We sell mid-priced home appliances and need a robot vacuum cleaner for people with hard floors, short-pile carpet and pets. Their main complaint about round robots is dirt left in the room corners, so this one has to sweep right into them. It must run under furniture with 100 mm of clearance, and pass and turn in a 420 mm gap (bristles may bend). Keep it under 4 kg. It should do at least 0.25 m/s, cross 8 mm door sills, stop at stairs and bump furniture gently. Plan on 50,000 a year. Cost matters, but it sits in view in a living room and has to look right there.

It stays on our 14.4 V battery platform: one hour per charge at 40 W average, with about 2 kPa of suction. It backs onto our existing self-emptying dock, guided by the dock's infrared beacon. The dock gives 19 V at 1 A through two contacts 152 mm apart, 72 mm behind the robot's centre. Its suction mouth covers 50 x 40 mm of the underside, centred 120 mm behind the robot's centre, with 20 mm of free depth. Between emptyings the robot must hold 0.2 litre of dust. Owners should be able to take out the dust container, and anything that hair winds onto, without tools. It has to pass IEC 60335-2-2.

We don't make it ourselves. The contract manufacturer is a normal small-appliance house: presses, die casting, moulding, painting, plating, board assembly and final assembly under one roof, with the usual outside suppliers for machined, sintered, extruded, rubber and wire parts, motors and packs. Use whatever suits, but they assemble by hand on a line, so modules that can be built and tested on the bench will help.

---

**Getting bristles into the corner**

A round body of radius r touching both walls leaves the corner r√2 from its centre. I take 350 mm across, so the corner is 247 mm away. A square-fronted body would reach it, but at the same width its own corners sweep a 495 mm circle, and the gap is 420 mm. The body stays round and a side brush does the reaching.

With the brush pod inside the outline, its 20.5 mm radius foot puts the hub at 154.5 mm. Tufts reaching 96 mm then get to 250 mm, and standing 3 mm off each wall moves the corner to 252 mm. So I put each hub at 166 mm, 44° off forward, on an arm that slides inward. The tips reach 262 mm. The foot stands 11.5 mm outside the body, and 16 mm of travel brings it inside when a wall pushes. The arm spring gives about 1.9 N fully out and 3.3 N fully in.

Each arm is a closed pod: a 370-size motor upright in a barrel over a nylon foot, with three 12:44 stages, 49:1 in all. At 130 rpm the motor turns at 6,400 rpm. The rated 0.04 N·m is 0.4 N at the tips. Wings on the foot slide between chassis rails and a screwed acetal guide, with 0.4 mm of play each side because nylon swells in damp air.

Screwed on, a side brush would need a tool whenever hair winds round it. So the screw stays in the brush gear, and the TPU hub snaps over its head: a 3.8 mm hole stretches by 11% over 4.2 mm. It grips the head with about 2.5 MPa on 21 mm², or 53 N, and at a friction coefficient of 0.3 comes off at about 16 N.

The arms cut the rim into pieces, so one wraparound bumper is out. The front piece floats on four pins lying loose in slots, 4 mm back and 1.4° either way. Each flank turns 2.2° about its own upright pivot. At 0.29 m/s, 3.3 kg carries ½ × 3.3 × 0.29² = 0.14 J. The bumper springs take about 0.02 J. If the stops give 1 mm, the rest averages 120 N over four of them, with a peak of about 60 N on each. A knock at one end lands on only two and can double that, so their strength has to be worked out for 120 N. Two lie in the chassis floor and two on the deck.

**Wheels, sills and stairs**

I estimate 3.3 kg with the centre of mass 20 mm ahead of the axles. The caster touches 127 mm ahead of them, so it carries 32.4 × 20/127 = 5 N and each 70 mm wheel 13.6 N. Each wheel hangs on a trailing gear case, pivot to axle 52.8 mm, so that forward pull presses it down. A 28° swing gives 25 mm of drop. The tension spring pulls about 13.4 N on a 33 mm horn: 13.4 × 33/52.8 = 8.4 N at the wheel. That is less than the wheel carries, so the body rests on its upper stops at a fixed height.

The gearing is 12:44, 12:44 and 12:50, or 56:1. At 80 rpm the wheel runs 0.29 m/s and the motor 4,480 rpm, within its 5,500. Rated torque of 0.15 N·m gives 8.6 N of push from both wheels, a quarter of the weight. To lift over an 8 mm edge a wheel needs 13.6 N × 22.3 mm = 0.30 N·m, against a peak of 0.5. Grip is the harder limit: a smooth tyre would need a friction coefficient of 0.82, so the TPU tread has grooves 1.4 mm deep. The 5 mm steel axle runs in two sintered bushes. A 100 N knock at the wheel's middle gives 100 × 9.1/9.56 = 95 MPa in its 4.6 mm seat, against the 190 MPa at which annealed stainless steel 303 yields.

The caster's 11 mm radius is small for the same sill. Straight on, it needs 5 × 10.6/3 = 18 N, and the drive wheels grip only about 16 N at a coefficient of 0.6. A 45° skid ahead of the caster wheel brings that to about 10 N.

Two infrared floor sensors look down 30 mm ahead of the caster's contact, and two more 25 mm ahead of the drive wheels. A wheel that drops right down also makes a switch. In reverse all these would be too late, and one slip could drop the robot onto someone on the stairs, so a third pair looks down 65 mm behind the axles. The wheels' 8.6 N brake 3.3 kg at 2.6 m/s². From 0.29 m/s that takes 0.29²/(2 × 2.6) = 0.016 m, and a delay of 20 ms adds 6 mm: 22 mm in all.

**The roller and the air**

A mouth 4.5 mm off the floor can't be fixed to the chassis and cross an 8 mm sill. The whole roller head therefore floats on two pins at the duct's rear end, and skids lift it: 7° at 80 mm is 10 mm. The roller is 141 mm long, which is what remains between the wheel wells after its gear case and end bearing. A 385 motor drives it at 1,300 rpm through 6.1:1. Hair shields stand at both ends. The drive end has a sealed ball bearing, and the idle end a loose block that comes out with the roller.

The dock's mouth fixes the bin at the rear. Air goes from the roller through a duct on the left into the bin, then through the filter on the right to a 20 W blower ahead of it, and leaves by grilles at the rear. A wall inside the bin, up to z = 42, keeps dust from falling back into the inlet. The blower's 48 mm impeller at 22,500 rpm has a tip speed of 57 m/s; ρu² is 3.8 kPa, of which a small blower makes perhaps 60% when nearly closed. Two bars keep fingers out of its inlet while the bin is out, and a reed switch senses a magnet in the filter, so nothing runs without bin and filter.

**Stacking it within 87 mm**

Four 2.2 Ah cells would hold 32 Wh, only 48 minutes at 40 W. Eight hold 14.4 × 4.4 = 63 Wh. That pack lies flat in front, with the main board above it at z = 59.5, the deck at 76 to 78.5 and the panel's top at 86. The arm caps are highest, at 87.

**Making it at 50,000 a year**

This volume pays for moulds, so most shells are PC-ABS, 2 to 2.5 mm thick, with draft, and with windows where steel must reach a latch. The rim pieces are painted; arm caps and button ring are chromed ABS. The top panel is clear PC printed on its back, so the print can't wear off. The wheels' and roller's gear cases are glass-filled nylon to hold their centres. Most gears are acetal. Nylon ones between them let unlike plastics mesh in the roller drive and the wheels' last two stages; the lightly loaded brush drives and the wheels' first stage run acetal on acetal. The roller motor's pinion is hobbed brass, because its shaft is round and acetal would creep loose on it. The roller core has one section along its length, four dovetails round a square bore, so it is extruded. Bumper pins and caster stem are cold-headed, wheel axles turned, dock contacts stamped, gaskets die-cut. Motors, blower, pack, bearings, filter and switches are bought.

**Wires, assembly and service**

Wires run outside the duct and the bin. Each brush motor's leads lie in a 15 mm radius loop that rolls as the arm slides. The top's looms have enough slack to lift it 80 mm and unplug it.

Wheel modules, arms, roller head, fan bulkhead, bumper and bin are built on the bench and go into the chassis from above; the caster goes in from below. The front and main boards follow the bumper, then come the bin and the finished top, held by eight screws from below. Arm caps, roller, battery and side brushes go on last.

**Check against the brief**

The model still lacks the inlet flap called for below.

- Under 100 mm: met, 87 mm.
- 420 mm gap: met, 380 mm turning circle over the arms, 405 mm over the side brushes' TPU stems, and 359 mm wide over the flank ribs.
- Corners: reach met, 262 against 255 mm with the flank rib and the front each 3 mm off a wall; pick-up to be tested.
- Hard floors, short-pile carpet and pet hair: not shown; pick-up and driving on carpet have to be tested.
- Under 4 kg: 3.3 kg estimated, to be weighed.
- 0.25 m/s: met by calculation, 0.29 m/s.
- 8 mm sills: to be tested. At a coefficient of 0.6 the drive wheels would slip on the edge, so the tread's grooves must hook onto it; if they don't, the tyre needs deeper grooves or a softer compound before release. The fixed underside clears 10.8 mm at the bin flap's hinge, but the side brushes' TPU stems hang to 6.6 mm and must bend.
- Stairs: to be tested, forward and in reverse. By calculation the robot stops in 22 mm, and its sensors look at least 25 mm ahead of the wheels either way.
- Gentle bumping: spring force about 6 N at full front travel; knocks to be tested. The rear has no bumper, so the software must limit the reversing speed, to a value still to be worked out.
- One hour at 40 W on 14.4 V: met by calculation, 1.6 hours with a new pack.
- 2 kPa: to be tested.
- Dock: contact positions met. The 42 x 34 mm belly opening lies inside the dock's mouth, and the open flap hangs 11 mm below the belly, within the 20 mm of free depth. Charging at 1 A and 16.8 V puts 17 W into the pack, which leaves 2 W of the 19 W offered for the charger's losses and the electronics. That margin, homing on the beacon and emptying are to be tested.
- 0.2 litre: missed as drawn. About 0.23 litre is free after filter and inlet, but only about 0.1 of it lies below the top of the inlet's wall. Before release the inlet needs a light flap that shuts when the blower stops, so that dust can lie higher. Its hinge and travel have to be worked out, so that hair can't hold it open. Lying level, the other 0.1 litre would stand 21 mm deep on 47 cm², up to z = 63, and cover the filter, whose face ends at 61; if suction fails with 0.2 litre in, the bin must grow at the exhaust's expense.
- No tools: met for bin, roller, caster and side brushes, whose hold is to be tested on carpet and sills; missed for the drive wheels, which are pressed onto their axles. Removable wheels would need a new coupling and more room in their wells, so I ask the buyer: may owners clear hair from them in place?
- IEC 60335-2-2: to be tested.
- Living-room looks: for the brand to judge on painted samples.
- Cost: not costed. Two more geared motors and two sliding arms are the price of the corners.

design.py (build123d, millimetres) builds the pieces and their assembly, and ends with product, the parts list, where each made piece names the folder of its shop programs. Its other words: bodies: what moves as one, the first standing still; joins: how the copies of a body hold; joints: a tree, each at 0 in the pose drawn; after: joints that move first; holds_by: the pair that keeps a setting, or hand, or load; stops: copies that meet at the end of a range; couples: gears, screws, belts and cables; followers: pushed along until they touch; rolls: how it runs on the floor; springs: their two ends; cables: drawn only; order: each copy with the way it comes from, and how far; show: about six seconds of the product at work; comes_out: pulls right out; along: threaded on before the wire is fixed; bends: pressed aside as the other moves; limbs: a latch, tab or flap that bends as part of its piece; yearly: how many are made in a year; spec: the ratings, loads, sizes and flows of such a product; turn: leaves its place by turning; drives: what moves each axis. Part 1 of 5:

FILE: design.py
"""Robot vacuum cleaner, 350 across, with two sprung side-brush arms. It faces -y;"right" is +x."""

import collections
import functools
import math

from build123d import *


# Moulding
DRAFT, RIB_DRAFT = 1, 0.6
WALL, THIN, RIB = 2.5, 2, 1.5  # large shells, small shells, ribs
PLAY = 0.2  # between mouldings that slide
GLUE = 0.1  # gap of a glued seat
PILOT, CLEAR, BOSS = 2.3, 3.3, 6  # for 2.9 thread-forming screws
SMALL_PILOT, SMALL_CLEAR, SMALL_BOSS = 1.75, 2.6, 4.6  # for 2.2 thread-forming screws
BARB, LATCH_TAPER = 0.8, 3  # of the latches
SPIGOT = (4.6, 1)  # across and high: a nose on a screw's boss places the piece on it
SIDES = (1, -1)  # right, left

# Standard brushed motor of the 385 size
DC_MOTOR_D = 27.7  # can diameter
DC_MOTOR_FLATS = []  # thickness over the can's flats; none if it is round
DC_MOTOR_BODY = 37.8  # length of the can and its end cap
DC_MOTOR_CAP = 5.5  # length of the end cap
DC_MOTOR_TABS = 5  # length of the terminals behind it
DC_MOTOR_SHAFT = 2.3  # shaft diameter, round
DC_MOTOR_SHAFT_L = 12  # shaft's end from the front
DC_MOTOR_BOSS = 10  # boss round the shaft, diameter
DC_MOTOR_BOSS_H = 2  # boss height
DC_MOTOR_SCREWS = [-8, 8]  # threads in the front from the middle, along x; none if it is clamped
DC_MOTOR_THREAD = 2.5  # their thread
DC_MOTOR_VENTS = []  # cooling windows in the can, height; none if closed

# Standard microswitch 13 x 6, with solder tags
SUB_MICROSWITCH_LEVER_HX = -5.4  # lever's hinge along x
SUB_MICROSWITCH_LEVER_HY = 5.3  # lever's hinge above the mounting holes
SUB_MICROSWITCH_LEVER_REACH = 10.8  # lever's length from its hinge
SUB_MICROSWITCH_LEVER_LIFT = 12.5  # lever's slope at rest
SUB_MICROSWITCH_LEVER_WIDE = 3.2  # lever width
SUB_MICROSWITCH_LEVER_ROLLER = 0  # roller diameter, 0 for a plain lever
SUB_MICROSWITCH_LEVER_RISE = 0  # roller's axis above the lever
SUB_MICROSWITCH_LEVER_L = 12.8  # case length
SUB_MICROSWITCH_LEVER_H = 6.5  # case height
SUB_MICROSWITCH_LEVER_T = 5.8  # case thickness
SUB_MICROSWITCH_LEVER_BELOW = 1.5  # mounting holes above the case's foot
SUB_MICROSWITCH_LEVER_PITCH = 6.5  # between the mounting holes
SUB_MICROSWITCH_LEVER_HOLE = 2  # mounting hole
SUB_MICROSWITCH_LEVER_PX = -1.5  # plunger from the middle, along x
SUB_MICROSWITCH_LEVER_PD = 1.6  # plunger diameter
SUB_MICROSWITCH_LEVER_TX = [-5.08, 0, 5.08]  # terminals along x: common, normally open, normally closed
SUB_MICROSWITCH_LEVER_TERM_W = 2.2  # terminal width
SUB_MICROSWITCH_LEVER_TERM_L = 3.5  # terminal length
SUB_MICROSWITCH_LEVER_TERM_T = 0.5  # terminal thickness
SUB_MICROSWITCH_LEVER_EYE = 1.2  # hole in the terminal, 0 for none

# Standard rocker switch 21 x 15
ROCKER_SWITCH_L = 21  # rim length, in front of the panel
ROCKER_SWITCH_W = 15  # rim width
ROCKER_SWITCH_RIM = 2  # rim thickness
ROCKER_SWITCH_CUT_L = 19.2  # cut-out length
ROCKER_SWITCH_CUT_W = 13  # cut-out width
ROCKER_SWITCH_PANEL_MIN = 0.8  # thinnest panel
ROCKER_SWITCH_PANEL_MAX = 2.5  # thickest panel
ROCKER_SWITCH_DEPTH = 12.5  # body depth behind the panel's front, without the tabs
ROCKER_SWITCH_TILT = 10  # tilt of the rocker to either side
ROCKER_SWITCH_TAB_W = 4.8  # width of the push-on tabs
ROCKER_SWITCH_TAB_L = 7.5  # length of the tabs
ROCKER_SWITCH_TABS = [[0, 0], [7, 0]]  # tabs' places, x and y

# Standard grommet for an 8 hole
RUBBER_GROMMET_HOLE = 8  # hole in the panel
RUBBER_GROMMET_T = 1.5  # panel thickness
RUBBER_GROMMET_BORE = 5  # bore, for the cable
RUBBER_GROMMET_OD = 12  # flange diameter
RUBBER_GROMMET_F = 1.8  # flange thickness, each side
RUBBER_GROMMET_H = 5.1  # height over all
RUBBER_GROMMET_SKIN = 0  # skin that closes the bore at the outer face, 0 if open

# Body: heights, and outlines as (radius, height)
BELLY = 12
FLOOR = BELLY + WALL
SPLIT = 47  # the widest line, where the bands stand on the skirt
BAND_CURVE = ((175, SPLIT), (172.9, 67), (168.4, 83.6))
SKIRT_CURVE = ((170, 23.7), (173, 34), (174.7, SPLIT))
BELLY_SLOPE = ((146, BELLY), (163, 19))  # ramp for sills
RIDGE_R, RIDGE_TOP = 163.5, 84.5
TROUGH, BUMPER_TROUGH = 80.5, 81.8  # floor of the groove inside the ridge
DECK_TOP = TROUGH - THIN
DECK = DECK_TOP - WALL
DECK_R, DECK_FRONT_R = 164, 146
FLANGE_R = 155  # inner edge of the bands, under the panel
FLANK_SEAM = (6, 9)  # y of the gap behind each flank
RUB_RIB = (80, 91, 5, 3)  # from and to (degrees from forward), proud, thick
FLANK_WINDOW = (58.7, 62.5, 28, 14.5)  # bearing, height, wide, high
REAR_WINDOW = (123.5, 74.5, 44, 7)
DOCK_WINDOW = (180, *FLANK_WINDOW[1:])  # looks astern for the dock
PANE_DRAFT = 1.5  # the windows sit in tapered seats
RETURN = 5.5  # the bumper and the flanks turn in by so much beside the arms

# Flanks: each is a bumper that swings in about an upright pivot
FLANK_PIVOT, FLANK_PIVOT_D, FLANK_SWING = (152.5, 0), 5, 2.2
FLANK_PEG, FLANK_PEG_D = 66, 4  # bearing of the peg that stops it at both ends
FLANK_UNDER, FLANK_LUG = DECK_TOP + 0.4, 2.8  # its flange clears the deck; the skirt's lug turns on the chassis
FLANK_RIM_R, FLANK_DECK_R, FLANK_STOP = 164.2, 162, 57  # chassis and deck stand back for it; bearing of the rib that takes a knock
FLANK_NOTCH = 49.5  # the band's front corner clears the arm's foot
FLANK_TONGUE = (173.3, 1.2)  # outer radius and height of the tongue that places the band for welding
FLANK_SWITCH, FLANK_PAD_X = (152.4, 74.3, 72.7), 2.7  # radius, seat, height of its pad; the pad's place along it

# Top
PANEL_TOP, PANEL_R, PANEL_BEVEL = 86, 158.5, 1.5
PANEL_LOW = PANEL_TOP - WALL
KEYS = [(x, -21) for x in (-24, 0, 24)]
KEY_D, KEY_DEEP = 18, 0.4
BUTTON_AT, BUTTON_D, RING_D = (115.5, 3), 24.4, 29.5
FLEXURE = (6, 1.2, 28)  # wide, thick, to its root
BUTTON_PEGS = [(-4, 32), (4, 32)]
LENS_Y, LENS_D, LENS_NOTCH_R, LENS_COLLAR = -158.5, 7, 9, 11
LID_HALF, LID_FRONT, LID_CORNER, LID_GAP = 95.5, 82.5, 6, 0.7
LID_TICKS = (-40, 0, 40)  # nicks in the seam ahead of the lid
LID_AXIS, TRUNNION_D, TRUNNION_END = (91, 81.8), 4.4, 101  # (y, z)
LID_OPEN = 117
MAGNET_Y, MAGNET_D, MAGNET_H, MAGNET_FACE = 150.7, 5, 2, 81  # lid catch

# Bumper
BUMPER_END, FLANK_END, SKIRT_END = 23.5, 21, 25  # from the arm's middle line
BUMPER_TRAVEL, BUMPER_ROCK = 4, 1.4  # it floats: either end gives by itself
SKIRT_CORNER = 6
FRONT_WINDOW = (74.5, 197, 10)  # height, wide, high
HORNS, HORN_Z, HORN = (-90, 0, 90), 58, (10, 15)
HORN_DEEP, THROAT_D = 5.5, 4.5
LIP = (169, 19.5, 22.5, 96.5)  # strip under the skirt: radius, bottom, top, half width
CHASSIS_FRONT_R = 161
BUMPER_PINS, GUIDE_D, GUIDE_SHANK, GUIDE_HEAD = ((74, 61), (62, 29)), 4, (3.2, 6.5), 9  # (x, z) in the bumper and in its skirt
BRACKET_Y, BRACKET_HALF, BRACKET_SLOT = -137, 6.3, 4.8  # each pin lies loose in the slot of one thin wall, so that none can wedge
BUMPER_SWITCH = (47, -136, 39)  # x, y, seat
BUMPER_STOP = (64, 74)  # from and to x: floor and deck take a knock there, in their own planes
SONAR_D, SONAR_L, SLEEVE_D = 10, 7, 12.4  # 40 kHz transducer and its rubber sleeve

# Brush arm: x runs outward from the brush's axis
ARM_ANGLE, BRUSH_AT, ARM_TRAVEL = 44, 166, 16
BRUSH_TURNS = (-5, 9)  # teeth by which the right and the left brush's gear stand off the arm's line
CAP_R, CAP_BACK, CAP_LOW, CAP_TOP, CAP_BEVEL = 16.6, -38, 83.6, 87, 2.8
BARREL_R, BARREL_BORE = 16.5, 14.55
CAP_LATCH_X, CAP_LATCH_WIDE, CAP_CATCH = -9, 6, 69
FOOT_R, FOOT_BORE, FOOT_DRAFT = 20.5, 16.85, 5.8
FOOT_LOW, FOOT_WIDEST, FOOT_TOP, SOLE_LOW, SOLE_R = 23.3, 45.8, 48.6, 20.3, 17.6
FOOT_TAIL, FOOT_POSTS = -48, [(-39.5, y) for y in (-11.3, 11.3)]
RECESS_AT, RECESS_R, RECESS_LIP, RECESS_FLOOR_R, RECESS_FLOOR = -53, 24, 2.5, 18, 83
WING_HALF, WING_FRONT, WING_LOW = 23.5, -14, 43.3
WING_PLAY = 0.4  # on each side, for the nylon foot swells in damp air
RAIL, RAIL_TOP, GUIDE_TOP = (21.4, 23.4), WING_LOW - PLAY, FOOT_WIDEST + 0.3
GUIDE_SCREWS = [(x, s * y) for x, y in ((-20, 30.5), (-85, 13)) for s in SIDES]
ARM_SPRING_SEAT, ARM_SPRING_Z, SPRING_ROD = -86, (RAIL_TOP + GUIDE_TOP) / 2, 1.9
ARM_SWITCH = (-73.4, 11)  # made after 11 of the arm's travel, before a wall reaches the flank
BRUSH_MOTOR_FACE, BRUSH_SHAFT_D, BRUSH_HEX = 42.7, 5.9, 4.8
FELT = 1.5  # keeps hair out of the bush
HUB_D, HUB_LOW, HUB_TOP, HUB_SEAT, HUB_WEB = 14, 13.6, 21.6, 17, 1.6
HUB_NECK, HUB_HOLE = 3.6, 3.8  # the hub's web snaps over the head of a screw that stays in the gear, and lies round the gear's neck
STEM_Z, STEM_D, STEM_END, STEM_SLOPE = 9, 4.8, 29, ((5.5, 16.4), (20, 9))
TUFT_D, TUFT_ROOT = 2.8, 23
TUFT = ((33, 8.4, 3.2, 2.8), (42, 5.8, 4.2, 2.8), (54, 3.2, 6, 2.6), (68, 1.6, 9, 2.4), (82, 1.1, 12.5, 2.2), (96, 1, 17, 2))  # radius, height, wide, thick

# Gears as (module, teeth, shift)
PINION, WHEEL_44 = (0.5, 12, 0.3), (0.5, 44, -0.3)
COARSE_PINION, AXLE_GEAR = (0.8, 12, 0.3), (0.8, 50, -0.3)
IDLER, ROLLER_GEAR = (0.8, 24, 0), (0.8, 20, 0)
BACKLASH = 0.16  # of the module, for a pair
PIN_D, PIN_BORE, PIN_SEAT = 2, 2.1, 1.98  # the gears run on pins: plain ones shut in between two seats, or knurled ones in a single seat
FINE_FACE, PINION_FACE, COARSE_FACE = 3, 4, 6
AXLE_FACE = 5.5  # the axle gear's teeth end clear of the cover's pilot rim
SHAFT_FLAT, PINION_GRIP = 0.7, 0.04  # from the axis to the flat of a motor's shaft; interference
STAGE = 14  # centre distance of 12 and 44 teeth
ROLLER_PINION_BORE, MOTOR_PAD = 2.28, 0.4  # reamed; the pads keep the 385's screws short of its windings
BUSH_GRIP, BUSH_LIP_D = 0.06, 7
Motor = collections.namedtuple("Motor", "can length pitch thread boss boss_high shaft shaft_long tags")
MOTOR_370 = Motor(24.4, 30.8, 17, 3, 6.4, 1.7, 2, 6, 3.5)  # standard face of the 370 size
MOTOR_385 = Motor(DC_MOTOR_D, DC_MOTOR_BODY, 2 * DC_MOTOR_SCREWS[1], DC_MOTOR_THREAD, DC_MOTOR_BOSS, DC_MOTOR_BOSS_H, DC_MOTOR_SHAFT, DC_MOTOR_SHAFT_L, DC_MOTOR_TABS)

# Wheel module: the gear case's x runs from the pivot to the axle, its z outward from the motor's face
WHEEL_R, WHEEL_WIDE, WHEEL_RIM_R, WHEEL_FROM = 35, 18, 30, 1.5
SWING, DROP, AXLE_Y = 52.8, 28, 5  # pivot to axle; degrees of drop
PIVOT_Y = AXLE_Y - SWING  # the arm trails, so that the wheel's pull presses it onto the floor
CASE_X, CASE_DEEP, CASE_R = 119.5, 17, (15.8, 23.5)
CASE_SCREWS = [(29, -15.6), (29, 15.6), (-11, 0)]
WHEEL_PINS = [(STAGE, -18), (2 * STAGE, -19)]  # x, and the end that the cover shuts in
JOURNAL_R, JOURNAL_SHOULDER, JOURNAL_END, STUB_D, STUB_LONG = 14, 19.9, 25.3, 8, 2.4
HORN_LENGTH, HORN_R, HORN_THICK, EYE_LONG = 33, 3.2, 3.4, 8  # the spring hooks on a post at the horn's end
PIVOT_LUG, CAP_SCREW, CAP_EAR = 7, (146.2, 19), 2.5  # half width of the lug round the stub; x and half pitch of the cap's screws
WHEEL_BUSH, BRUSH_BUSH, ROLLER_BUSH = (5, 9, 5), (6, 10, 6), (4, 8, 4)  # sintered bronze: bore, outside, long
AXLE_JOURNAL, AXLE_GEAR_SEAT, AXLE_WHEEL_SEAT = 4.96, 5.4, 4.6
AXLE_STEPS = (-18.7, -13.7, -4.8, 1, 10.5)
GATE_PIP_R = 9  # on the axle gear's web, clear of the bush
WELL_X, WELL_Y, HOUSING_TOP, WELL_CORNER = (97.6, 142.3), (-65.5, 43), 75.3, 28.6  # its front corner keeps so far from the brush arm's line
HOUSING_SCREWS, HOUSING_EAR = [(115, -74), (135, 51.5), (135, -74), (105, 51.5)], 3  # the first two have spigots
WHEEL_SPRING_X, ANCHOR_Y, ANCHOR_LOW, HOOK_R = 106.8, 37.5, 63.9, 2.4
DROP_SWITCH, LEAD_SLOT_Y, LEAD_SLOT_LOW = (119, PIVOT_Y + 19, 67), -19, 69  # x, y, seat
TREAD_LUGS, TREAD_DEEP = 20, 1.4

# Caster
CASTER_Y, CASTER_TRAIL, CASTER_R, CASTER_WIDE = -129, 7, 11, 14
CASTER_WELL_R, CASTER_ROOF, CASTER_BOSS_TOP, FORK_R, FORK_DISC = 19.5, 30, 42, 18, 24
CASTER_STEM_D, CASTER_AXLE_D, CASTER_AXLE_L = 4, 3, 20
CLIP_GROOVE = (3.4, 1.2)  # a wire clip snaps into it; a pull of about 25 N takes the caster out
CLIP_WIRE, CLIP_R, CLIP_REACH, CLIP_LONG = 1, 2.25, 10, 13  # radius of its bend, from its screw to the stem, length of its legs
AXLE_NECK, JAW_SLIT, JAW_END = 2.5, (1.2, 8), 1  # the axle snaps into the cheeks, between two end walls

# Roller head: it floats on a hinge at the duct's end. The gear case's x runs from the motor to the roller, its z along the roller
ROLLER_Z, ROLLER_R, ROLLER_X, CORE_R, CORE_SQUARE = 19, 19.5, (-66, 75), 10, 7
DOVETAIL = (6.6, 2.2, 1.5)  # radius of its floor, half widths at floor and mouth
BLADE, BRISTLES = (0.9, 0.5, ROLLER_R), (1.3, 2.6, 19.9)  # half thickness at neck and tip, and reach: both sweep the floor
HOOD_R, HOOD_FACE, HOOD_END, SHIELD_D = 21, -72.5, 80.8, 24
DUCT_X, DUCT_TOP, DUCT_END, DUCT_SILL = (-46, 2), 35, 85.5, ROLLER_Z
FUNNEL_X, FUNNEL_Y, FUNNEL_TOP = (-53, 63), (24, 68), 30  # the duct widens to take in what the whole roller throws
HEAD_AXIS, HEAD_LIFT, HEAD_PIN_D = (80, 18), 7, 4.6  # (y, z); degrees, which lift the roller by 10
HEAD_SADDLES, SADDLE_TOP = ((-55, -51.4), (7.4, 11)), 20.5  # from and to x
HEAD_RESTS, HEAD_REST_Y, HEAD_STOPS = (-45, 50), -28, (-52, 60)  # x of the posts that it hangs on, and of those that stop it above
ROLLER_TRAIN, TRAIN_LEAN = (STAGE, 28.6, 46.2), 45  # cluster, idler and roller, from the motor; the train leans back
HEAD_CASE_DEEP, HEAD_CASE_R = 13.5, (15, 12.3)
HEAD_CASE_SCREWS, HEAD_MOUNTS = [(-16.6, 0), (39, -15), (39, 15)], [(20, s * 16.6) for s in SIDES]
BEARING, BEARING_RING, BEARING_LOW = (10, 19, 5), 12.9, -6.3  # ball bearing 6800: bore, outside, wide; its inner ring
DRIVE_SQUARE, DRIVE_REACH, DRIVE_BOSS_D = 5, 1.5, 16  # the square ends DRIVE_REACH behind the hood's face
DRIVE_COLLAR_D = 8  # butts on the roller gear's nose, and so keeps the idle stub in its bush
ROLLER_FLOAT = 3.6  # with the guard off, it slides so far and comes off its drive
BLOCK, BLOCK_THICK, IDLE_STUB_D = 12, ROLLER_BUSH[2], ROLLER_BUSH[0] - 0.12
POCKET_END = HOOD_END + BLOCK_THICK + ROLLER_FLOAT + PLAY
GUARD_CURVE = ((17.9, 4.5), (20.9, 8.4), (22.9, 12.9))  # (y, z) of its outside, from the mouth to the widest line
GUARD_HALF, SKID, MOUTH_FRONT, RAMPS = 29.6, (15, 1.5), -16, (-28, 38)  # the skids' half length and height; x of the ramps between them
LATCH_X, LATCH_Y, LATCH_WIDE, SILL_TOP = (-62, 72), 26, 7, 23
ROLLER_LIP = (19.5, 1.5, 0.5, 9)  # y of its back, thick, from and to z

# Air path and bin
BULKHEAD_Y, BULKHEAD_THICK, BULKHEAD_HALF, BULKHEAD_TOP = 90, 3, 91, 69.5
GASKET, DUCT_GASKET = 3, 6  # foam, squeezed to 2 and 4.5
COVER_SEAL = (2.4, 1.8)  # wide, and squeezed between the cover's lip and the bin
FAN_AT, FAN_R, FAN_DEEP, FAN_INLET_D, IMPELLER_R, FAN_MOTOR = (47, 42), 27, 20, 24, 24, 12
FAN_EARS = [(r * math.cos(math.radians(a)), r * math.sin(math.radians(a))) for r, a in ((36.5, 0), (34, 145), (34, 215))]
FAN_WASHER = (3.2, 9, 0.8)  # bore, outside, thick
BIN_FRONT, BIN_HALF, BIN_R, BIN_LOW, BIN_CATCH, BIN_TOP = 95, 85, 142, 16.3, 60, 69.8
BIN_WALL, BIN_LATCH_Y, BIN_LATCH_WIDE = 2.2, 104, 9
FILTER = (56, 11, 44)
REED, REED_AT = (5, 17), (13.7, 30.5)  # across, long; x and foot. It feels the magnet in the filter, so nothing runs without bin and filter
CHUTE = (110, 42)  # y and top of the wall that keeps the dust from the inlet
PORT, PORT_Y = (32, 16), 124  # the dock empties the bin through it
FLAP_AXIS, FLAP_OPEN, FLAP_LUG_X, FLAP_GAP = (110, 13.5), 30, (13, 16), 5
BAY_FLOOR, BAY_HALF, BAY_FRONT, BAY_R = 72, 96.8, 80.8, 144.5
GRILLE = [*range(123, 132, 2), *range(140, 159, 2)]  # bearings of the exhaust slots

# Battery, boards and fixings
BATTERY, BATTERY_Y, BATTERY_PLAY, DOOR_X, DOOR_Y = (75, 71, 38.5), -71.5, 0.5, 46.5, (-54, -85)
DOOR_SCREWS = [(s * DOOR_X, y) for y in DOOR_Y for s in SIDES]
PLUG_POCKET, PLUG_ROOF, PLUG_Y = (-11, 28, -27.1), 43, -30.2  # behind the battery: from x, to x, to y
PLUG = (10.5, 4.8, 16, 5)  # wide, thick, and how far it reaches under and over the roof's underside
TOWERS = [(s * x, y) for x, y in ((152.5, 22), (34, -118), (108, 108), (45, 151)) for s in SIDES]  # the first two have collars that place the frame
FLOOR_RIBS = [(58, 96, 34.5), (39, 96, -41), (92.5, 136, 91.5), (39, 72, -104)]  # from x, to x, at y
BAND_STAYS, RIM_RIBS = (98, 135, 149, 171), [(155, 98), (158, 135), (145, 171)]  # bearings; from radius, at bearing
DECK_CROSS_RIBS = [(86, -115), (80, -85), (130, -55), (136, 45), (128, 65)]  # half length, at y
DECK_LONG_RIBS = [(s * x, a, b) for x, a, b in ((20, -142, -55), (48, -135, -55), (20, 45, 80), (56, 45, 80), (70, -55, -14), (70, 20, 45), (112, 45, 90)) for s in SIDES] + [(-70, -15, 21), (-112, -55, 45)]  # at x, from y, to y
TOWER_TOP, TOWER_SEAT, TOWER_COLLAR = 58, 55.5, 3
BAND_SCREW_R, REAR_SCREWS, RIM_SCREWS = 152.5, (109, 140), (151, 171)
MAIN_BOARD, MAIN_AT = (132, 80, 1.6), (0, -60, 59.5)
MAIN_SCREWS = [(s * x, y) for x, y in ((33, -33), (57, 26)) for s in SIDES]
FRONT_BOARD_R, FRONT_BOARD_HALF, FRONT_BOARD_Z = (136, 162), 31, 69.5
RANGERS, RANGER_R = (-23, -10, 10, 23), 154.6  # bearings of the infrared pairs behind the long window
FRONT_SCREWS = [(s * 24, -139) for s in SIDES] + [(s * 68, -125) for s in SIDES]
DISPLAY_Z, DISPLAY_SCREWS = 79.3, [(-40, -29), (40, -29), (-49, 37), (49, 37), (86, 3)]
CLOCK_Y, CLOCK_MASK, DIGITS, SEGMENT = 27, (72, 25, 3), (-27, -11, 11, 27), (6.4, 2.4)
STROKES = [(0, 9.5, 0), (6, 4.75, 90), (6, -4.75, 90), (0, -9.5, 0), (-6, -4.75, 90), (-6, 4.75, 90), (0, 0, 0)]  # x, y, turn
CLOCK_LAMPS = [(at + x, CLOCK_Y + y, turn) for at in DIGITS for x, y, turn in STROKES]
COLON = [(0, CLOCK_Y + s * 4, 90) for s in SIDES]
SIDE_BOARD, CLIFF_BOARD, THIN_BOARD = (12.5, -7, 7), (14, -5.5, 8.2), 1  # half width, front, back
SIDE_HOLES, CLIFF_HOLES = (-9.8, 9.8), (-11.2, 11.2)  # a screw and a peg
CLIFF_R, CLIFF_BEARING, EDGE_AT, CLIFF_REAR = 155, 12, (154.5, -20), 117  # the front pair looks down 30 ahead of the caster, the side pair ahead of the wheels, the rear pair 65 behind the axles
CLIFF_Z, CLIFF_HOOD, CLIFF_PITCH = 26, (16, 8.4, 9), 8  # long, wide, deep; between lamp and receiver
CLIFF_PANE = (2.6, 0.9, 2.7)  # radius, thin edge, thick edge: the wedges cross the two beams on the floor
LOOKOUT_R, LOOKOUT_Z = 158, (58.5, 69.8)  # boards behind the flank and dock windows, and behind the rear ones
SHROUD, EYE_PITCH, EYE_Y = (6.9, -8.6, 0.6, 5), 7, -4.4  # half width, front, back, high; where lamp and receiver lie in it

# Sockets on the boards, as (x, y, turn from facing forward)
CLIFF_PLUG, SIDE_PLUG, DISPLAY_PLUG = (0, 4.7, 0), (0, SIDE_BOARD[2], 180), (22, -5, 0)
MAIN_PLUGS = {name: (x, MAIN_BOARD[1] / 2, 180) for name, x in (("speaker", -45), ("roller", -34), ("dock", -22), ("switch", -9), ("battery", 12), ("display", 27), ("fan", 42), ("homing", 56))}
MAIN_PLUGS |= {f"{hand} {name}": (s * MAIN_BOARD[0] / 2, y, s * 90) for hand, s in zip(("right", "left"), SIDES) for name, y in (("rear", 26), ("wheel", 12.5), ("top", -3.5), ("edge", -14.8), ("brush", -23.5), ("arm", -31))}
MAIN_PLUGS |= {name: (x, -MAIN_BOARD[1] / 2, 0) for name, x in (("right cliff", 46), ("front", -7), ("left cliff", -46))}
FRONT_PLUGS = {name: (FRONT_BOARD_R[0] * math.sin(math.radians(a)), -FRONT_BOARD_R[0] * math.cos(math.radians(a)), 180 + a) for name, a in (("right", 23), ("sonar", 3.5), ("main", -3.5), ("left", -23))}

# Switches, contacts and speaker
SWITCH_PITCH, SWITCH_THICK, LEVER_TRAVEL = SUB_MICROSWITCH_LEVER_PITCH, SUB_MICROSWITCH_LEVER_T, 10.5
STRIKER, STRIKER_X = (6, 5, 8), 5.1  # a foam pad presses each lever right down, and gives for the rest: wide, high, thick; its place along the switch
SWITCH_FREE, SWITCH_PRESSED = 8, 4.6  # from a microswitch's holes to its pad: just clear of the lever, and past the latest switching point
SWITCH_PEG, SWITCH_PILOT = 1.9, 1.35  # a peg places it, a 1.7 screw holds it
CONTACT_AT, CONTACT = (76, 72), (14, 20, 0.5, 10, 4.8)  # wide, long, thick, leg, leg's width: a push-on tab 4.8 x 0.5
CONTACT_PLATE, CONTACT_BEND = 16, 1
POWER_AT, POWER_SEAT, POWER_PANEL = (72, 46), 17, 1.6  # the rocker switch lies sunk in the belly
POWER_CUT_OUT = (ROCKER_SWITCH_CUT_L + 0.2, ROCKER_SWITCH_CUT_W)
SPEAKER_AT, SPEAKER_D = (-108, 72), 28

# Coil springs as (wire, outside, active coils, free length, fitted length): plain tubes, without hooks or coils
WHEEL_SPRING = (0.9, 7.5, 44, 60.5, ANCHOR_Y - PIVOT_Y + 2 * HOOK_R)  # both lengths are inside its hooks, which go round the far sides of the posts
ARM_SPRING = (0.45, 6.2, 22, 60, FOOT_TAIL - ARM_SPRING_SEAT)
BUMPER_SPRING = (0.55, 8.8, 9, 18, 13)
FLANK_SPRING = (0.45, 4.6, 14, 24, 16)


def tan(degrees):
    return math.tan(math.radians(degrees))


def bearing(radius, degrees):
    """The point at that radius and angle from forward."""
    return radius * math.sin(math.radians(degrees)), -radius * math.cos(math.radians(degrees))


def rect(x0, x1, y0, y1, corner=0):
    with BuildSketch() as sketch:
        with Locations(((x0 + x1) / 2, (y0 + y1) / 2)):
            RectangleRounded(abs(x1 - x0), abs(y1 - y0), corner) if corner else Rectangle(abs(x1 - x0), abs(y1 - y0))
    return sketch.sketch


def stadium(x0, x1, r0, r1=None):
    """Two circles on the x axis, and the tangents between them."""
    r1 = r1 or r0
    s = (r0 - r1) / (x1 - x0)
    c = math.sqrt(1 - s * s)
    with BuildSketch() as sketch:
        with BuildLine():
            ThreePointArc((x0 + r0 * s, r0 * c), (x0 - r0, 0), (x0 + r0 * s, -r0 * c))
            Line((x0 + r0 * s, -r0 * c), (x1 + r1 * s, -r1 * c))
            ThreePointArc((x1 + r1 * s, -r1 * c), (x1 + r1, 0), (x1 + r1 * s, r1 * c))
            Line((x1 + r1 * s, r1 * c), (x0 + r0 * s, r0 * c))
        make_face()
    return sketch.sketch


def dee(tail, r):
    """Round about the origin, square at x = tail."""
    with BuildSketch() as sketch:
        with BuildLine():
            Polyline((0, r), (tail, r), (tail, -r), (0, -r))
            ThreePointArc((0, -r), (r, 0), (0, r))
        make_face()
    return sketch.sketch


def segment(half, front, radius, corner=0):
    """The part of a disc behind y = front and within x = +-half."""
    with BuildSketch() as sketch:
        Circle(radius)
        add(rect(-half, half, front, 2 * radius, corner), mode=Mode.INTERSECT)
    return sketch.sketch


def drafted(sketch, z0, z1, draft=DRAFT):
    """The sketch, true at z0, carried to z1; its sides lean in by draft, or out if that is negative."""
    way = Vector(0, 0, math.copysign(1, z1 - z0))
    solid = Solid.extrude(Pos(0, 0, z0) * sketch.face(), way * abs(z1 - z0))
    sides = [f for f in solid.faces() if abs(f.normal_at().Z) < 0.5]
    return solid.draft(sides, Plane((0, 0, z0), z_dir=way), draft) if draft else solid


def rib(x0, x1, y0, y1, root, tip, draft=RIB_DRAFT):
    """A rib, pad or blade of steel: true at its tip, thicker toward its root."""
    return drafted(rect(x0, x1, y0, y1), tip, root, -draft)


def box(x0, x1, y0, y1, z0, z1):
    return Solid.make_box(abs(x1 - x0), abs(y1 - y0), abs(z1 - z0), Plane((min(x0, x1), min(y0, y1), min(z0, z1))))


def post(x, y, d, root, tip, draft=RIB_DRAFT):
    """A round boss or core pin: d across at its tip, thicker toward its root."""
    plane, high = Plane((x, y, root), x_dir=(1, 0, 0), z_dir=(0, 0, tip - root)), abs(tip - root)
    return Solid.make_cone(d / 2 + high * tan(draft), d / 2, high, plane) if draft else Solid.make_cylinder(d / 2, high, plane)


def pin(x, y, d, z0, z1):
    return post(x, y, d, z0, z1, 0)


def pilot(x, y, d, mouth, floor):
    """A cored hole for a thread-forming screw: d across at its mouth."""
    return post(x, y, d - 2 * abs(floor - mouth) * tan(RIB_DRAFT), mouth, floor)


def seat(x, y, d, mouth, floor, lead_in=0.4):
    """A straight bore for a bush or a pin, with a lead-in at its mouth."""
    neck = mouth + math.copysign(lead_in, floor - mouth)
    return pin(x, y, d, neck, floor) + post(x, y, d, mouth, neck, 30)


def rod_x(y, z, d, x0, x1):
    return Solid.make_cylinder(d / 2, abs(x1 - x0), Plane((min(x0, x1), y, z), x_dir=(0, 1, 0), z_dir=(1, 0, 0)))


def profile(*points, plane=Plane.XZ):
    """A closed outline through points; three points in a tuple of their own are an arc."""
    with BuildSketch(plane) as sketch:
        with BuildLine():
            runs = [p if isinstance(p[0], tuple) else (p,) for p in points]
            for run, after in zip(runs, runs[1:] + runs[:1]):
                if len(run) == 3:
                    ThreePointArc(*run)
                if math.dist(run[-1], after[0]) > 1e-6:
                    Line(run[-1], after[0])
        make_face()
    return sketch.sketch


def prism_x(x0, x1, *points):
    """The solid that an outline of (y, z) gives along x."""
    return Solid.extrude(profile(*points, plane=Plane.YZ).face().moved(Pos(x0, 0, 0)), (x1 - x0, 0, 0))


def spigot(x, y, z, grow=0):
    """The nose on a boss whose top is at z; grown, the socket for it."""
    return post(x, y, SPIGOT[0] - 0.3 + grow, z, z + SPIGOT[1] + grow / 2, 8)


def turned(*points, plane=Plane.XZ):
    """The solid that an outline of (radius, z) gives about z."""
    return Solid.revolve(profile(*points, plane=plane).face(), 360, Axis.Z)


def inset(curve, by):
    return tuple((r - by, z) for r, z in curve)


def radius_at(curve, z):
    """Where an arc of (radius, height) passes that height."""
    arc = Edge.make_three_point_arc(*curve)
    return arc.arc_center.X + math.sqrt(arc.radius**2 - (z - arc.arc_center.Y) ** 2)


def teeth(module, count, shift, gap_on_x=False):
    """The outline of an involute spur gear of 20 degrees, with a tooth or a gap on the x axis."""
    pitch_r, pressure = module * count / 2, math.radians(20)
    base, tip, root = pitch_r * math.cos(pressure), pitch_r + module * (1 + shift), pitch_r - module * (1.25 - shift)
    involute = lambda a: math.tan(a) - a
    half = lambda r: (math.pi / 2 + 2 * shift * math.tan(pressure) - BACKLASH / 2) / count + involute(pressure) - involute(math.acos(base / r))
    at = lambda r, a: (r * math.cos(a), r * math.sin(a))
    low, step, edges = max(base, root), 2 * math.pi / count, []
    flank = (low, 0.55 * low + 0.45 * tip, tip)
    for k in range(count):
        a = (k + 0.5 * gap_on_x) * step
        edges.append(Edge.make_three_point_arc(*[at(r, a - half(r)) for r in flank]))
        edges.append(Edge.make_line(at(tip, a - half(tip)), at(tip, a + half(tip))))
        edges.append(Edge.make_three_point_arc(*[at(r, a + half(r)) for r in flank[::-1]]))
        floor = [at(low, a + half(low)), at(low, a + step - half(low))]
        floor[1:1] = [at(root, a + 1.15 * half(low)), at(root, a + step - 1.15 * half(low))] * (root < low)
        edges += [Edge.make_line(p, q) for p, q in zip(floor, floor[1:])]
    return Face(Wire(edges))


# Frames of the sub-assemblies, right then left
ARMS = [Rot(0, 0, s * ARM_ANGLE - 90) * Pos(BRUSH_AT, 0, 0) for s in SIDES]
CASES = [Plane((s * CASE_X, PIVOT_Y, WHEEL_R), x_dir=(0, 1, 0), z_dir=(s, 0, 0)).location for s in SIDES]
ROLLER = Plane((0, 0, ROLLER_Z), x_dir=(0, 0, -1), z_dir=(1, 0, 0)).location * Rot(0, 0, -TRAIN_LEAN)
HEAD = ROLLER * Pos(-ROLLER_TRAIN[-1], 0, HOOD_FACE)
UPRIGHT = Plane.XZ.location  # x stays, y is the height, z points forward
FAN = Pos(FAN_AT[0], BULKHEAD_Y - 2, FAN_AT[1]) * UPRIGHT
CLIFF_PLACES = [Rot(0, 0, s * CLIFF_BEARING) * Pos(0, -CLIFF_R, 0) for s in SIDES] + [Pos(s * EDGE_AT[0], EDGE_AT[1], 0) * Rot(0, 0, s * 90) for s in SIDES]
CLIFF_PLACES += [Rot(0, 0, s * CLIFF_REAR) * Pos(0, -CLIFF_R, 0) for s in SIDES]
LOOKOUTS = [(Rot(0, 0, s * window[0]) * Pos(0, -LOOKOUT_R, 0), z) for window, z in zip((FLANK_WINDOW, REAR_WINDOW), LOOKOUT_Z) for s in SIDES]
LOOKOUTS += [(Rot(0, 0, DOCK_WINDOW[0]) * Pos(0, -LOOKOUT_R, 0), LOOKOUT_Z[0])]
FLANK_SWUNG = Pos(*FLANK_PIVOT) * Rot(0, 0, -FLANK_SWING) * Pos(*FLANK_PIVOT).inverse()
FLANK_PEG_AT = bearing(BAND_SCREW_R, FLANK_PEG)
FLANK_SPRING_AT = (FLANK_PEG_AT[0] - 4, FLANK_PEG_AT[1], DECK_TOP + FLANK_SPRING[1] / 2 + 0.1)  # its outer end


# ---------------------------------------------------------------- bands, bumper and windows


def band_ring(trough, cored, plane=Plane.YZ, under=None):
    """The champagne ring: wall, ridge, trough and the flange that runs under the panel."""
    inner, under, (edge_r, edge_z) = inset(BAND_CURVE, WALL), under or trough - THIN, BAND_CURVE[-1]
    ridge = [((edge_r, edge_z), (edge_r - 0.4, edge_z + 0.5), (edge_r - 1.1, RIDGE_TOP - 0.15)), (RIDGE_R + 0.4, RIDGE_TOP), (RIDGE_R, RIDGE_TOP - 0.4)]
    if cored:
        top = RIDGE_TOP - THIN
        rest = [(RIDGE_R - 0.1, trough), (FLANGE_R, trough), (FLANGE_R, under), (RIDGE_R + 1.4, under), (RIDGE_R + 1.5, top)]
    else:
        top = under
        rest = [(RIDGE_R, trough), (FLANGE_R - 3, trough - 0.25), (FLANGE_R - 3, under + 0.3)]
    return turned(BAND_CURVE, *ridge, *rest, ((radius_at(inner, top), top), inner[1], inner[0]), plane=plane)


def band_wall(outside, inside):
    """The layer between two depths under the bands' skin."""
    return turned(inset(BAND_CURVE, outside), inset(BAND_CURVE, inside)[::-1], plane=Plane.YZ)


def between_arms(margin):
    """The wedge in front that stays margin clear of both arms' middle lines."""
    apex, reach = -margin / math.sin(math.radians(ARM_ANGLE)), 200
    return drafted(profile((0, apex), (-reach * tan(ARM_ANGLE), apex - reach), (reach * tan(ARM_ANGLE), apex - reach), plane=Plane.XY), 0, 100, 0)


def window_seat(height, wide, high, shrink=0, reach=1):
    """The tapered opening for a side window, as if it faced forward."""
    skin = radius_at(BAND_CURVE, height)
    outline = stadium((high - wide) / 2, (wide - high) / 2, high / 2 - shrink + reach * tan(PANE_DRAFT))
    return Pos(0, 0, height) * UPRIGHT * drafted(outline, skin + reach + 1, skin - 7, PANE_DRAFT)


def front_seat(shrink=0):
    height, wide, high = FRONT_WINDOW
    x, low, top, corner = wide / 2 - shrink, height - high / 2 + shrink, height + high / 2 - shrink, 5.5
    cut = corner * (1 - math.sqrt(0.5))
    outline = profile((-x, low), (x, low), ((x, top - corner), (x - cut, top - cut), (x - corner, top)), ((corner - x, top), (cut - x, top - cut), (-x, top - corner)), plane=Plane.XY)
    return (UPRIGHT * drafted(outline, 176, 132, RIB_DRAFT)) & band_wall(-1, WALL + 1)


def band_tab(a, under=DECK_TOP):
    return Rot(0, 0, a + 90) * drafted(stadium(-FLANGE_R - 1, -BAND_SCREW_R, 4), under, TROUGH, 0)


def band_tabs(bearings, under=DECK_TOP):
    """Tabs with a boss each, for a screw that comes up through the deck."""
    return [shape for a in bearings for shape in (band_tab(a, under), post(*bearing(BAND_SCREW_R, a), SMALL_BOSS, TROUGH, PANEL_LOW - 0.4))]


def band_holes(bearings, mouth=DECK_TOP):
    return [pilot(*bearing(BAND_SCREW_R, a), SMALL_PILOT, mouth, PANEL_LOW - 0.4) for a in bearings]


def flank_plan(end):
    """All behind the right arm, from so far off its middle line to the seam."""
    corner, way = (ARMS[0] * Pos(0, end, 0)).position, bearing(1, ARM_ANGLE)
    ends = [(corner.X + k * way[0], corner.Y + k * way[1]) for k in (-40, 40)]
    return profile(*ends, (200, ends[1][1]), (200, FLANK_SEAM[0]), (ends[0][0], FLANK_SEAM[0]), plane=Plane.XY)


def flank_notch():
    return ARMS[0] * rib(-5, 15, FLANK_END - 3, SKIRT_END, SPLIT, FLANK_NOTCH, 5)


def flank_rebate():
    r, high = FLANK_TONGUE
    return post(0, 0, 2 * r + 0.2, SPLIT, SPLIT + high + 0.1, 5).rotate(Axis.Z, 90)


@functools.cache
def make_right_flank_band():
    (x, y, z), pad_r, pad_z = FLANK_SPRING_AT, FLANK_SWITCH[0] + SWITCH_FREE + STRIKER[2], FLANK_SWITCH[2] - STRIKER[1] / 2
    with BuildPart() as band:
        add(band_ring(TROUGH, cored=True, under=FLANK_UNDER))
        turn_in = ARMS[0] * rib(-20, 20, 0, FLANK_END + RIB + 0.4, RIDGE_TOP - 1.5, FLANK_NOTCH) & band_wall(1, RETURN)
        add(turn_in - pin(0, 0, 2 * RIDGE_R + 1, FLANK_UNDER + 1, RIDGE_TOP))  # turns in beside the arm
        add(drafted(flank_plan(FLANK_END), SPLIT - 1, RIDGE_TOP + 1), mode=Mode.INTERSECT)
        add(ARMS[0] * box(-30, RIDGE_R - BRUSH_AT - 2.2, 0, RECESS_R + 3.2, FLANK_UNDER - 0.2, TROUGH + 1), mode=Mode.SUBTRACT)  # clears the arm's recess
        add([flank_notch(), flank_rebate()], mode=Mode.SUBTRACT)
        add([*band_tabs([90], FLANK_UNDER), seat(*FLANK_PIVOT, FLANK_PIVOT_D, FLANK_UNDER, DECK - 0.3, 0.3)])  # upper pivot
        add(band_holes([90], DECK - 0.3), mode=Mode.SUBTRACT)
        add([band_tab(FLANK_PEG, FLANK_UNDER), pin(*FLANK_PEG_AT, FLANK_PEG_D, FLANK_UNDER, DECK + 0.2)])
        add([box(x, x + 4, y - 2.6, y + 2.6, FLANK_UNDER, TROUGH), box(x, x + RIB, y - 2.6, y + 2.6, TROUGH, z + 2.1)])  # seat for the spring
        pad = rib(-FLANK_PAD_X - STRIKER[0] / 2, STRIKER[0] / 2 - FLANK_PAD_X, -pad_r, -pad_r - 5, FLANK_UNDER, pad_z)
        add((Rot(0, 0, FLANK_WINDOW[0]) * pad) & band_wall(1, RETURN))  # flat for the switch's pad
        add(Rot(0, 0, FLANK_WINDOW[0]) * window_seat(*FLANK_WINDOW[1:]), mode=Mode.SUBTRACT)
    return band.part


@functools.cache
def make_right_flank_skirt():
    inner, low, (tongue, high) = inset(SKIRT_CURVE, WALL), SKIRT_CURVE[0][1], FLANK_TONGUE
    first, last, proud, thick = RUB_RIB
    ends = [bearing(BAND_CURVE[0][0] - 1.5, a) for a in (first, last)]
    with BuildPart() as skirt:
        add(turned(SKIRT_CURVE, (tongue + 0.1, SPLIT), (tongue, SPLIT + high), (inner[-1][0] + 0.1, SPLIT + high), inner[::-1], plane=Plane.YZ))
        add(drafted(flank_plan(SKIRT_END), low, FLANK_NOTCH, RIB_DRAFT), mode=Mode.INTERSECT)
        add(drafted(profile((ends[0], bearing(BAND_CURVE[0][0] + proud, (first + last) / 2), ends[1]), plane=Plane.XY), SPLIT, SPLIT - thick, 8))  # rubbing rib
        add(drafted(stadium(FLANK_PIVOT[0], inner[0][0] + 6, 4.6), low, low + FLANK_LUG) & hull(1))  # lower pivot
        add(seat(*FLANK_PIVOT, FLANK_PIVOT_D + 0.25, low, low + FLANK_LUG, 0.8), mode=Mode.SUBTRACT)
    return skirt.part


@functools.cache
def make_right_rear_band():
    with BuildPart() as band:
        add(band_ring(TROUGH, cored=True))
        add(drafted(rect(LID_HALF - 0.1, 200, FLANK_SEAM[1], 200), SPLIT - 1, RIDGE_TOP + 1, RIB_DRAFT), mode=Mode.INTERSECT)
        add(band_tabs(REAR_SCREWS))
        add(band_holes(REAR_SCREWS), mode=Mode.SUBTRACT)
        add(Rot(0, 0, REAR_WINDOW[0]) * window_seat(*REAR_WINDOW[1:]), mode=Mode.SUBTRACT)
    return band.part


def mirrored(part, about=Plane.YZ):
    with BuildPart() as other:
        add(part)
        mirror(about=about, mode=Mode.REPLACE)
    return other.part


def make_left_flank_band():
    return mirrored(make_right_flank_band())


def make_left_flank_skirt():
    return mirrored(make_right_flank_skirt())


def make_left_rear_band():
    return mirrored(make_right_rear_band())


def make_rear_rim():
    bearings = [s * a for a in RIM_SCREWS for s in SIDES]
    with BuildPart() as rim:
        add(band_ring(TROUGH, cored=True, plane=Plane.XZ))
        add(drafted(rect(0.3 - LID_HALF, LID_HALF - 0.3, 0, 200), SPLIT - 1, RIDGE_TOP + 1, RIB_DRAFT), mode=Mode.INTERSECT)
        add(band_tabs(bearings))
        add(band_holes(bearings), mode=Mode.SUBTRACT)
        add(Rot(0, 0, DOCK_WINDOW[0]) * window_seat(*DOCK_WINDOW[1:]), mode=Mode.SUBTRACT)
    return rim.part


def pane(opening):
    with BuildPart() as window:
        add(band_wall(0.15, WALL - 0.3))
        add(opening, mode=Mode.INTERSECT)
    return window.part


def make_front_window():
    return pane(front_seat(GLUE))


def make_flank_window():
    return pane(window_seat(*FLANK_WINDOW[1:], shrink=GLUE))


def make_rear_window():
    return pane(window_seat(*REAR_WINDOW[1:], shrink=GLUE))


def skin_y(x, z, curve=BAND_CURVE):
    """How far forward the skin stands at that place."""
    return math.sqrt(radius_at(curve, z) ** 2 - x * x)


def sonar_seat(x):
    """How far forward the floor of a transducer's socket lies."""
    return round(skin_y(x, HORN_Z) - HORN_DEEP - 1.2 - abs(x) / 90, 1)


def horn(x):
    """The oval horn in front of an ultrasonic transducer."""
    front = skin_y(x, HORN_Z)
    outward = Vector(x, -front, 18).normalized()
    mouth = Plane(Vector(x, -front, HORN_Z) + outward * 0.5, x_dir=(front, x, 0), z_dir=outward)
    throat = Plane((x, -sonar_seat(x) - 1.2, HORN_Z), x_dir=(1, 0, 0), z_dir=(0, -1, 0))
    ovals = [Wire([Edge.make_ellipse(w / 2, h / 2, plane)]) for plane, w, h in ((mouth, HORN[0] + 0.5, HORN[1] + 0.8), (throat, THROAT_D, THROAT_D + 0.1))]
    return Solid.make_loft(ovals, ruled=True)


PIN_SHOULDER = BUMPER_TRAVEL + 0.4 - BRACKET_Y  # how far forward the pins' bosses end, clear of the brackets


def pin_bosses(x, z):
    """For a pin on each side: the boss that it is pressed into, and a cross of ribs that seats its spring and braces it against a glancing knock."""
    ribs = [rib(s * x - a, s * x + a, z - b, z + b, 178, BUMPER_SPRING[-1] - BRACKET_Y) for s in SIDES for a, b in ((8.5, 0.65), (0.65, 4.6))]
    return [UPRIGHT * shape for shape in (*[post(s * x, z, 6.8, 178, PIN_SHOULDER, DRAFT) for s in SIDES], *ribs)]


def pin_bores(x, z, room):
    """The pins' seats, cored on as far as the room inside the wall."""
    d, floor = GUIDE_SHANK[0] - 0.06, PIN_SHOULDER + GUIDE_SHANK[1] - 1.3
    return [UPRIGHT * seat(s * x, z, d, PIN_SHOULDER, floor, 0.3) for s in SIDES] + [(UPRIGHT * pilot(s * x, z, d, floor, 170)) & room for s in SIDES]


def end_x(radius, margin):
    """Where a circle meets the line that runs margin ahead of the right arm's middle."""
    return bearing(radius, ARM_ANGLE - math.degrees(math.asin(margin / radius)))[0]


def make_bumper():
    inside = [(end_x(radius_at(BAND_CURVE, z), BUMPER_END) - RETURN * math.sin(math.radians(ARM_ANGLE)), z) for z in (SPLIT + 3, 66, BUMPER_TROUGH - 1)]
    with BuildPart() as bumper:
        add(band_ring(BUMPER_TROUGH, cored=False))
        add(front_seat(), mode=Mode.SUBTRACT)
        wedge = drafted(profile(tuple(inside), (120, inside[-1][1]), (120, inside[0][1]), plane=Plane.XY), 130, 150, -DRAFT)
        add(both([(UPRIGHT * wedge) & band_wall(WALL - 0.25, 2 * RETURN)]))  # turns in beside the arms
        add(between_arms(BUMPER_END), mode=Mode.INTERSECT)
        add(pin(0, 0, 2 * RIDGE_R - 1, DECK, RIDGE_TOP) - between_arms(RECESS_R + BUMPER_TRAVEL - 0.2), mode=Mode.SUBTRACT)  # clears the arms' recesses
        sockets = [UPRIGHT * post(x, HORN_Z, SLEEVE_D + 3, 178, sonar_seat(x) - SONAR_L, DRAFT) for x in HORNS]
        add([boss & band_wall(1, 60) for boss in sockets + pin_bosses(*BUMPER_PINS[0])])
        add(UPRIGHT * rib(-LENS_COLLAR / 2, LENS_COLLAR / 2, BUMPER_TROUGH - 1, PANEL_LOW - 0.5, RIDGE_R + 1, FLANGE_R - 2.5, DRAFT))  # collar round the lens
        add([horn(x) for x in HORNS], mode=Mode.SUBTRACT)
        add([UPRIGHT * pin(x, HORN_Z, THROAT_D - 0.2, sonar_seat(x) - 1, sonar_seat(x) + 2) for x in HORNS], mode=Mode.SUBTRACT)
        add([UPRIGHT * post(x, HORN_Z, SLEEVE_D - 0.2, sonar_seat(x) - SONAR_L - 1, sonar_seat(x), 0.8) for x in HORNS], mode=Mode.SUBTRACT)
        add(pin_bores(*BUMPER_PINS[0], band_wall(WALL, 60)), mode=Mode.SUBTRACT)
        notch = stadium(LENS_Y, LENS_Y + 12, LENS_D / 2 + 0.05, LENS_D / 2 + 0.3)
        add(drafted(notch, DECK, RIDGE_TOP, 0).rotate(Axis.Z, 90), mode=Mode.SUBTRACT)
    return bumper.part

def make_bumper_skirt():
    lip_r, lip_low, lip_top, lip_half = LIP
    inner, lap = inset(SKIRT_CURVE, WALL), BAND_CURVE[0][0] - WALL - 0.2
    x, half, z = BUMPER_SWITCH[0] + STRIKER_X, STRIKER[0] / 2, BUMPER_SWITCH[2] + SWITCH_THICK / 2
    strike, low, end = SWITCH_FREE + STRIKER[2] - BUMPER_SWITCH[1], SKIRT_CURVE[0][1], end_x(SKIRT_CURVE[0][0], SKIRT_END) + 0.8
    with BuildPart() as skirt:
        wall = [SKIRT_CURVE, (lap, SPLIT), (lap - 0.05, SPLIT + 2.6), (lap - 1.6, SPLIT + 2.6), (lap - 1.6, SPLIT - 1.5), ((radius_at(inner, SPLIT - 1.6), SPLIT - 1.6), inner[1], inner[0])]
        add(turned(*wall, plane=Plane.YZ))
        neck = [(inner[0][0] + 0.8, inner[0][1]), (inner[0][0] - 1, inner[0][1]), (inner[0][0] - 1, lip_low + 0.1), (lip_r - 0.7, lip_low), (lip_r, lip_low + 0.8), (lip_r, lip_top), (inner[0][0] + 0.8, lip_top)]
        add(turned(*neck, plane=Plane.YZ) & box(-lip_half, lip_half, -200, 0, 0, SPLIT))
        add(between_arms(SKIRT_END), mode=Mode.INTERSECT)
        cut = SKIRT_CORNER * (1 - math.sqrt(0.5))
        corner = profile(((end - SKIRT_CORNER, low), (end - cut, low + cut), (end, low + SKIRT_CORNER)), (end + 5, low + SKIRT_CORNER), (end + 5, low), plane=Plane.XY)
        add(both([UPRIGHT * drafted(corner, 142, 120, -DRAFT)]), mode=Mode.SUBTRACT)  # round lower corners
        room = turned((0, low), inset(SKIRT_CURVE, 1), (0, SPLIT), plane=Plane.YZ)
        add([boss & room for boss in pin_bosses(*BUMPER_PINS[1])])
        add(pin_bores(*BUMPER_PINS[1], turned((0, low), inner, (0, SPLIT), plane=Plane.YZ)), mode=Mode.SUBTRACT)
        add([(UPRIGHT * rib(s * x - half, s * x + half, z - 1.1, z + 1.1, 178, strike)) & room for s in SIDES])  # carry the pads that press the switches
    return skirt.part


def make_striker_pad():
    """Presses a switch's lever right down, and gives for the rest of the travel."""
    wide, high, thick = STRIKER
    with BuildPart() as pad:
        with BuildSketch():
            RectangleRounded(wide, high, 1)
        extrude(amount=thick)
    return pad.part


def make_receiver_lens():
    r, low = LENS_D / 2, BUMPER_TROUGH - THIN
    with BuildPart() as lens:
        top = ((r - 0.1, PANEL_TOP - 1), (r - 0.4, PANEL_TOP - 0.3), (r - 1.1, PANEL_TOP))
        revolve(profile((1.9, low - 1.2), (r + 1.3, low - 1.2), (r + 1.3, low), (r, low), top, (1.6, PANEL_TOP), (0, PANEL_TOP - 1), (0, PANEL_TOP - 2.4), (1.7, PANEL_TOP - 2.4)), Axis.Z)
    return lens.part


# ---------------------------------------------------------------- top


def panel_disc():
    return turned((0, PANEL_LOW), (PANEL_R, PANEL_LOW), (PANEL_R - 0.05, PANEL_TOP - PANEL_BEVEL), (PANEL_R - PANEL_BEVEL, PANEL_TOP), (0, PANEL_TOP))


def trunnion_pockets():
    y, z = LID_AXIS
    return [rib(s * (LID_HALF - 0.5), s * (TRUNNION_END + 0.6), y - TRUNNION_D / 2, y + TRUNNION_D / 2, PANEL_LOW, z + TRUNNION_D / 2 + 0.15, 10) for s in SIDES]


def make_top_panel():
    with BuildPart() as panel:
        add(panel_disc())
        with Locations(*ARMS):
            add(drafted(stadium(RECESS_AT, 30, RECESS_R + 0.3), PANEL_LOW, PANEL_TOP, -3), mode=Mode.SUBTRACT)
        add(drafted(rect(-LID_HALF - LID_GAP, LID_HALF + LID_GAP, LID_FRONT - LID_GAP, 200, LID_CORNER + LID_GAP), PANEL_LOW, PANEL_TOP, -DRAFT), mode=Mode.SUBTRACT)
        add(trunnion_pockets(), mode=Mode.SUBTRACT)
        add([rib(x - 1.2, x + 1.2, LID_FRONT - LID_GAP - 0.6, LID_FRONT, PANEL_TOP, PANEL_TOP - 1, 3) for x in LID_TICKS], mode=Mode.SUBTRACT)
        add(post(0, LENS_Y - 0.5, 2 * LENS_NOTCH_R, PANEL_TOP, PANEL_LOW, 25), mode=Mode.SUBTRACT)
        add(post(*BUTTON_AT, RING_D + 2 * GLUE, PANEL_TOP, PANEL_LOW), mode=Mode.SUBTRACT)
        add([post(x, y, KEY_D, PANEL_TOP, PANEL_TOP - KEY_DEEP, 10) for x, y in KEYS], mode=Mode.SUBTRACT)  # dishes that a finger finds the touch keys by
    return panel.part


def make_lid():
    y, z = LID_AXIS
    with BuildPart() as lid:
        add(panel_disc())
        outline = rect(-LID_HALF, LID_HALF, LID_FRONT, 200, LID_CORNER)
        add(drafted(outline, PANEL_LOW, PANEL_TOP), mode=Mode.INTERSECT)
        top = lid.faces().sort_by(Axis.Z)[-1]
        chamfer([e for e in top.edges() if e.center().Y < LID_FRONT + LID_CORNER or abs(e.center().X) > LID_HALF - 1], 0.8)
        add([rib(s * (LID_HALF - 2.2), s * (LID_HALF - 0.1), y - 2.8, y + 9, PANEL_LOW, z - 2.8) for s in SIDES])
        add([rod_x(y, z, TRUNNION_D, s * (LID_HALF - 1), s * TRUNNION_END) for s in SIDES])
        add([rib(-LID_HALF + 2, LID_HALF - 2, y + k, y + k + RIB, PANEL_LOW, PANEL_LOW - 2.5) for k in (0, 7)])
        add(post(0, MAGNET_Y, MAGNET_D + 2.2, PANEL_LOW, MAGNET_FACE + 0.3))
        add(pin(0, MAGNET_Y, MAGNET_D + 0.06, MAGNET_FACE, MAGNET_FACE + 0.3 + MAGNET_H), mode=Mode.SUBTRACT)
    return lid.part


def make_start_button():
    wide, thick, root = FLEXURE
    low, r = PANEL_LOW - 0.2 - thick, BUTTON_D / 2
    with BuildPart() as button:
        revolve(profile((0, low), (1.3, low), (1.4, PANEL_TOP - 1.6), (r - 1.6, PANEL_TOP - 1.6), (r - 1.5, low), (r, low), (r - 0.1, PANEL_TOP - 0.3), (r - 0.4, PANEL_TOP), (0, PANEL_TOP)), Axis.Z)
        add([box(-wide / 2, wide / 2, r - 1, root + 1, low, low + thick), box(-7.5, 7.5, root, root + 8, low, low + thick)])  # flexure
        add([seat(x, y, 2.48, low, PANEL_LOW, 0.3) for x, y in BUTTON_PEGS], mode=Mode.SUBTRACT)
    return button.part


def make_button_ring():
    inner, outer = BUTTON_D / 2 + 0.3, RING_D / 2
    with BuildPart() as ring:
        revolve(profile((inner, PANEL_LOW), (outer, PANEL_LOW), (outer, PANEL_TOP), (outer - 0.6, PANEL_TOP + 0.3), (inner + 0.6, PANEL_TOP + 0.3), (inner, PANEL_TOP - 0.1)), Axis.Z)
    return ring.part


# ---------------------------------------------------------------- brush arm

BARREL_LOW = BRUSH_MOTOR_FACE - THIN
BUSH_TOP = FOOT_LOW + BRUSH_BUSH[2]
SOLE_PEGS = [(-21, y) for y in (-9, 9)]
BRUSH_PINS = [(-STAGE, FOOT_LOW + 0.8), (-2 * STAGE, FOOT_LOW + 2.2)]  # x, and the floor of the seat
CAP_LATCHES = [Pos(CAP_LATCH_X, s * (BARREL_BORE - 0.3), 0) * Rot(0, 0, 90 - 90 * s) for s in SIDES]


def motor_holes(motor, x=0, face=0):
    """The pilot for a motor's boss and the holes for its two screws."""
    return [pin(x, 0, motor.boss + 0.1, face - THIN - 1, face + 1), *[pin(x, s * motor.pitch / 2, motor.thread + 0.3, face - THIN - 1, face + 1) for s in SIDES]]


def cap_windows(reach=1):
    """For the cap's barbs, which a blade pushes back through them."""
    return [box(CAP_LATCH_X - 2.7, CAP_LATCH_X + 2.7, s * (BARREL_BORE - 0.5), s * (BARREL_R + reach), CAP_CATCH - 3.4, CAP_CATCH) for s in SIDES]


def rod_notch():
    return rib(FOOT_TAIL - 1, FOOT_TAIL + 5, -SPRING_ROD - PLAY, SPRING_ROD + PLAY, FOOT_TOP, RAIL_TOP - PLAY, 3)  # for the spring's rod
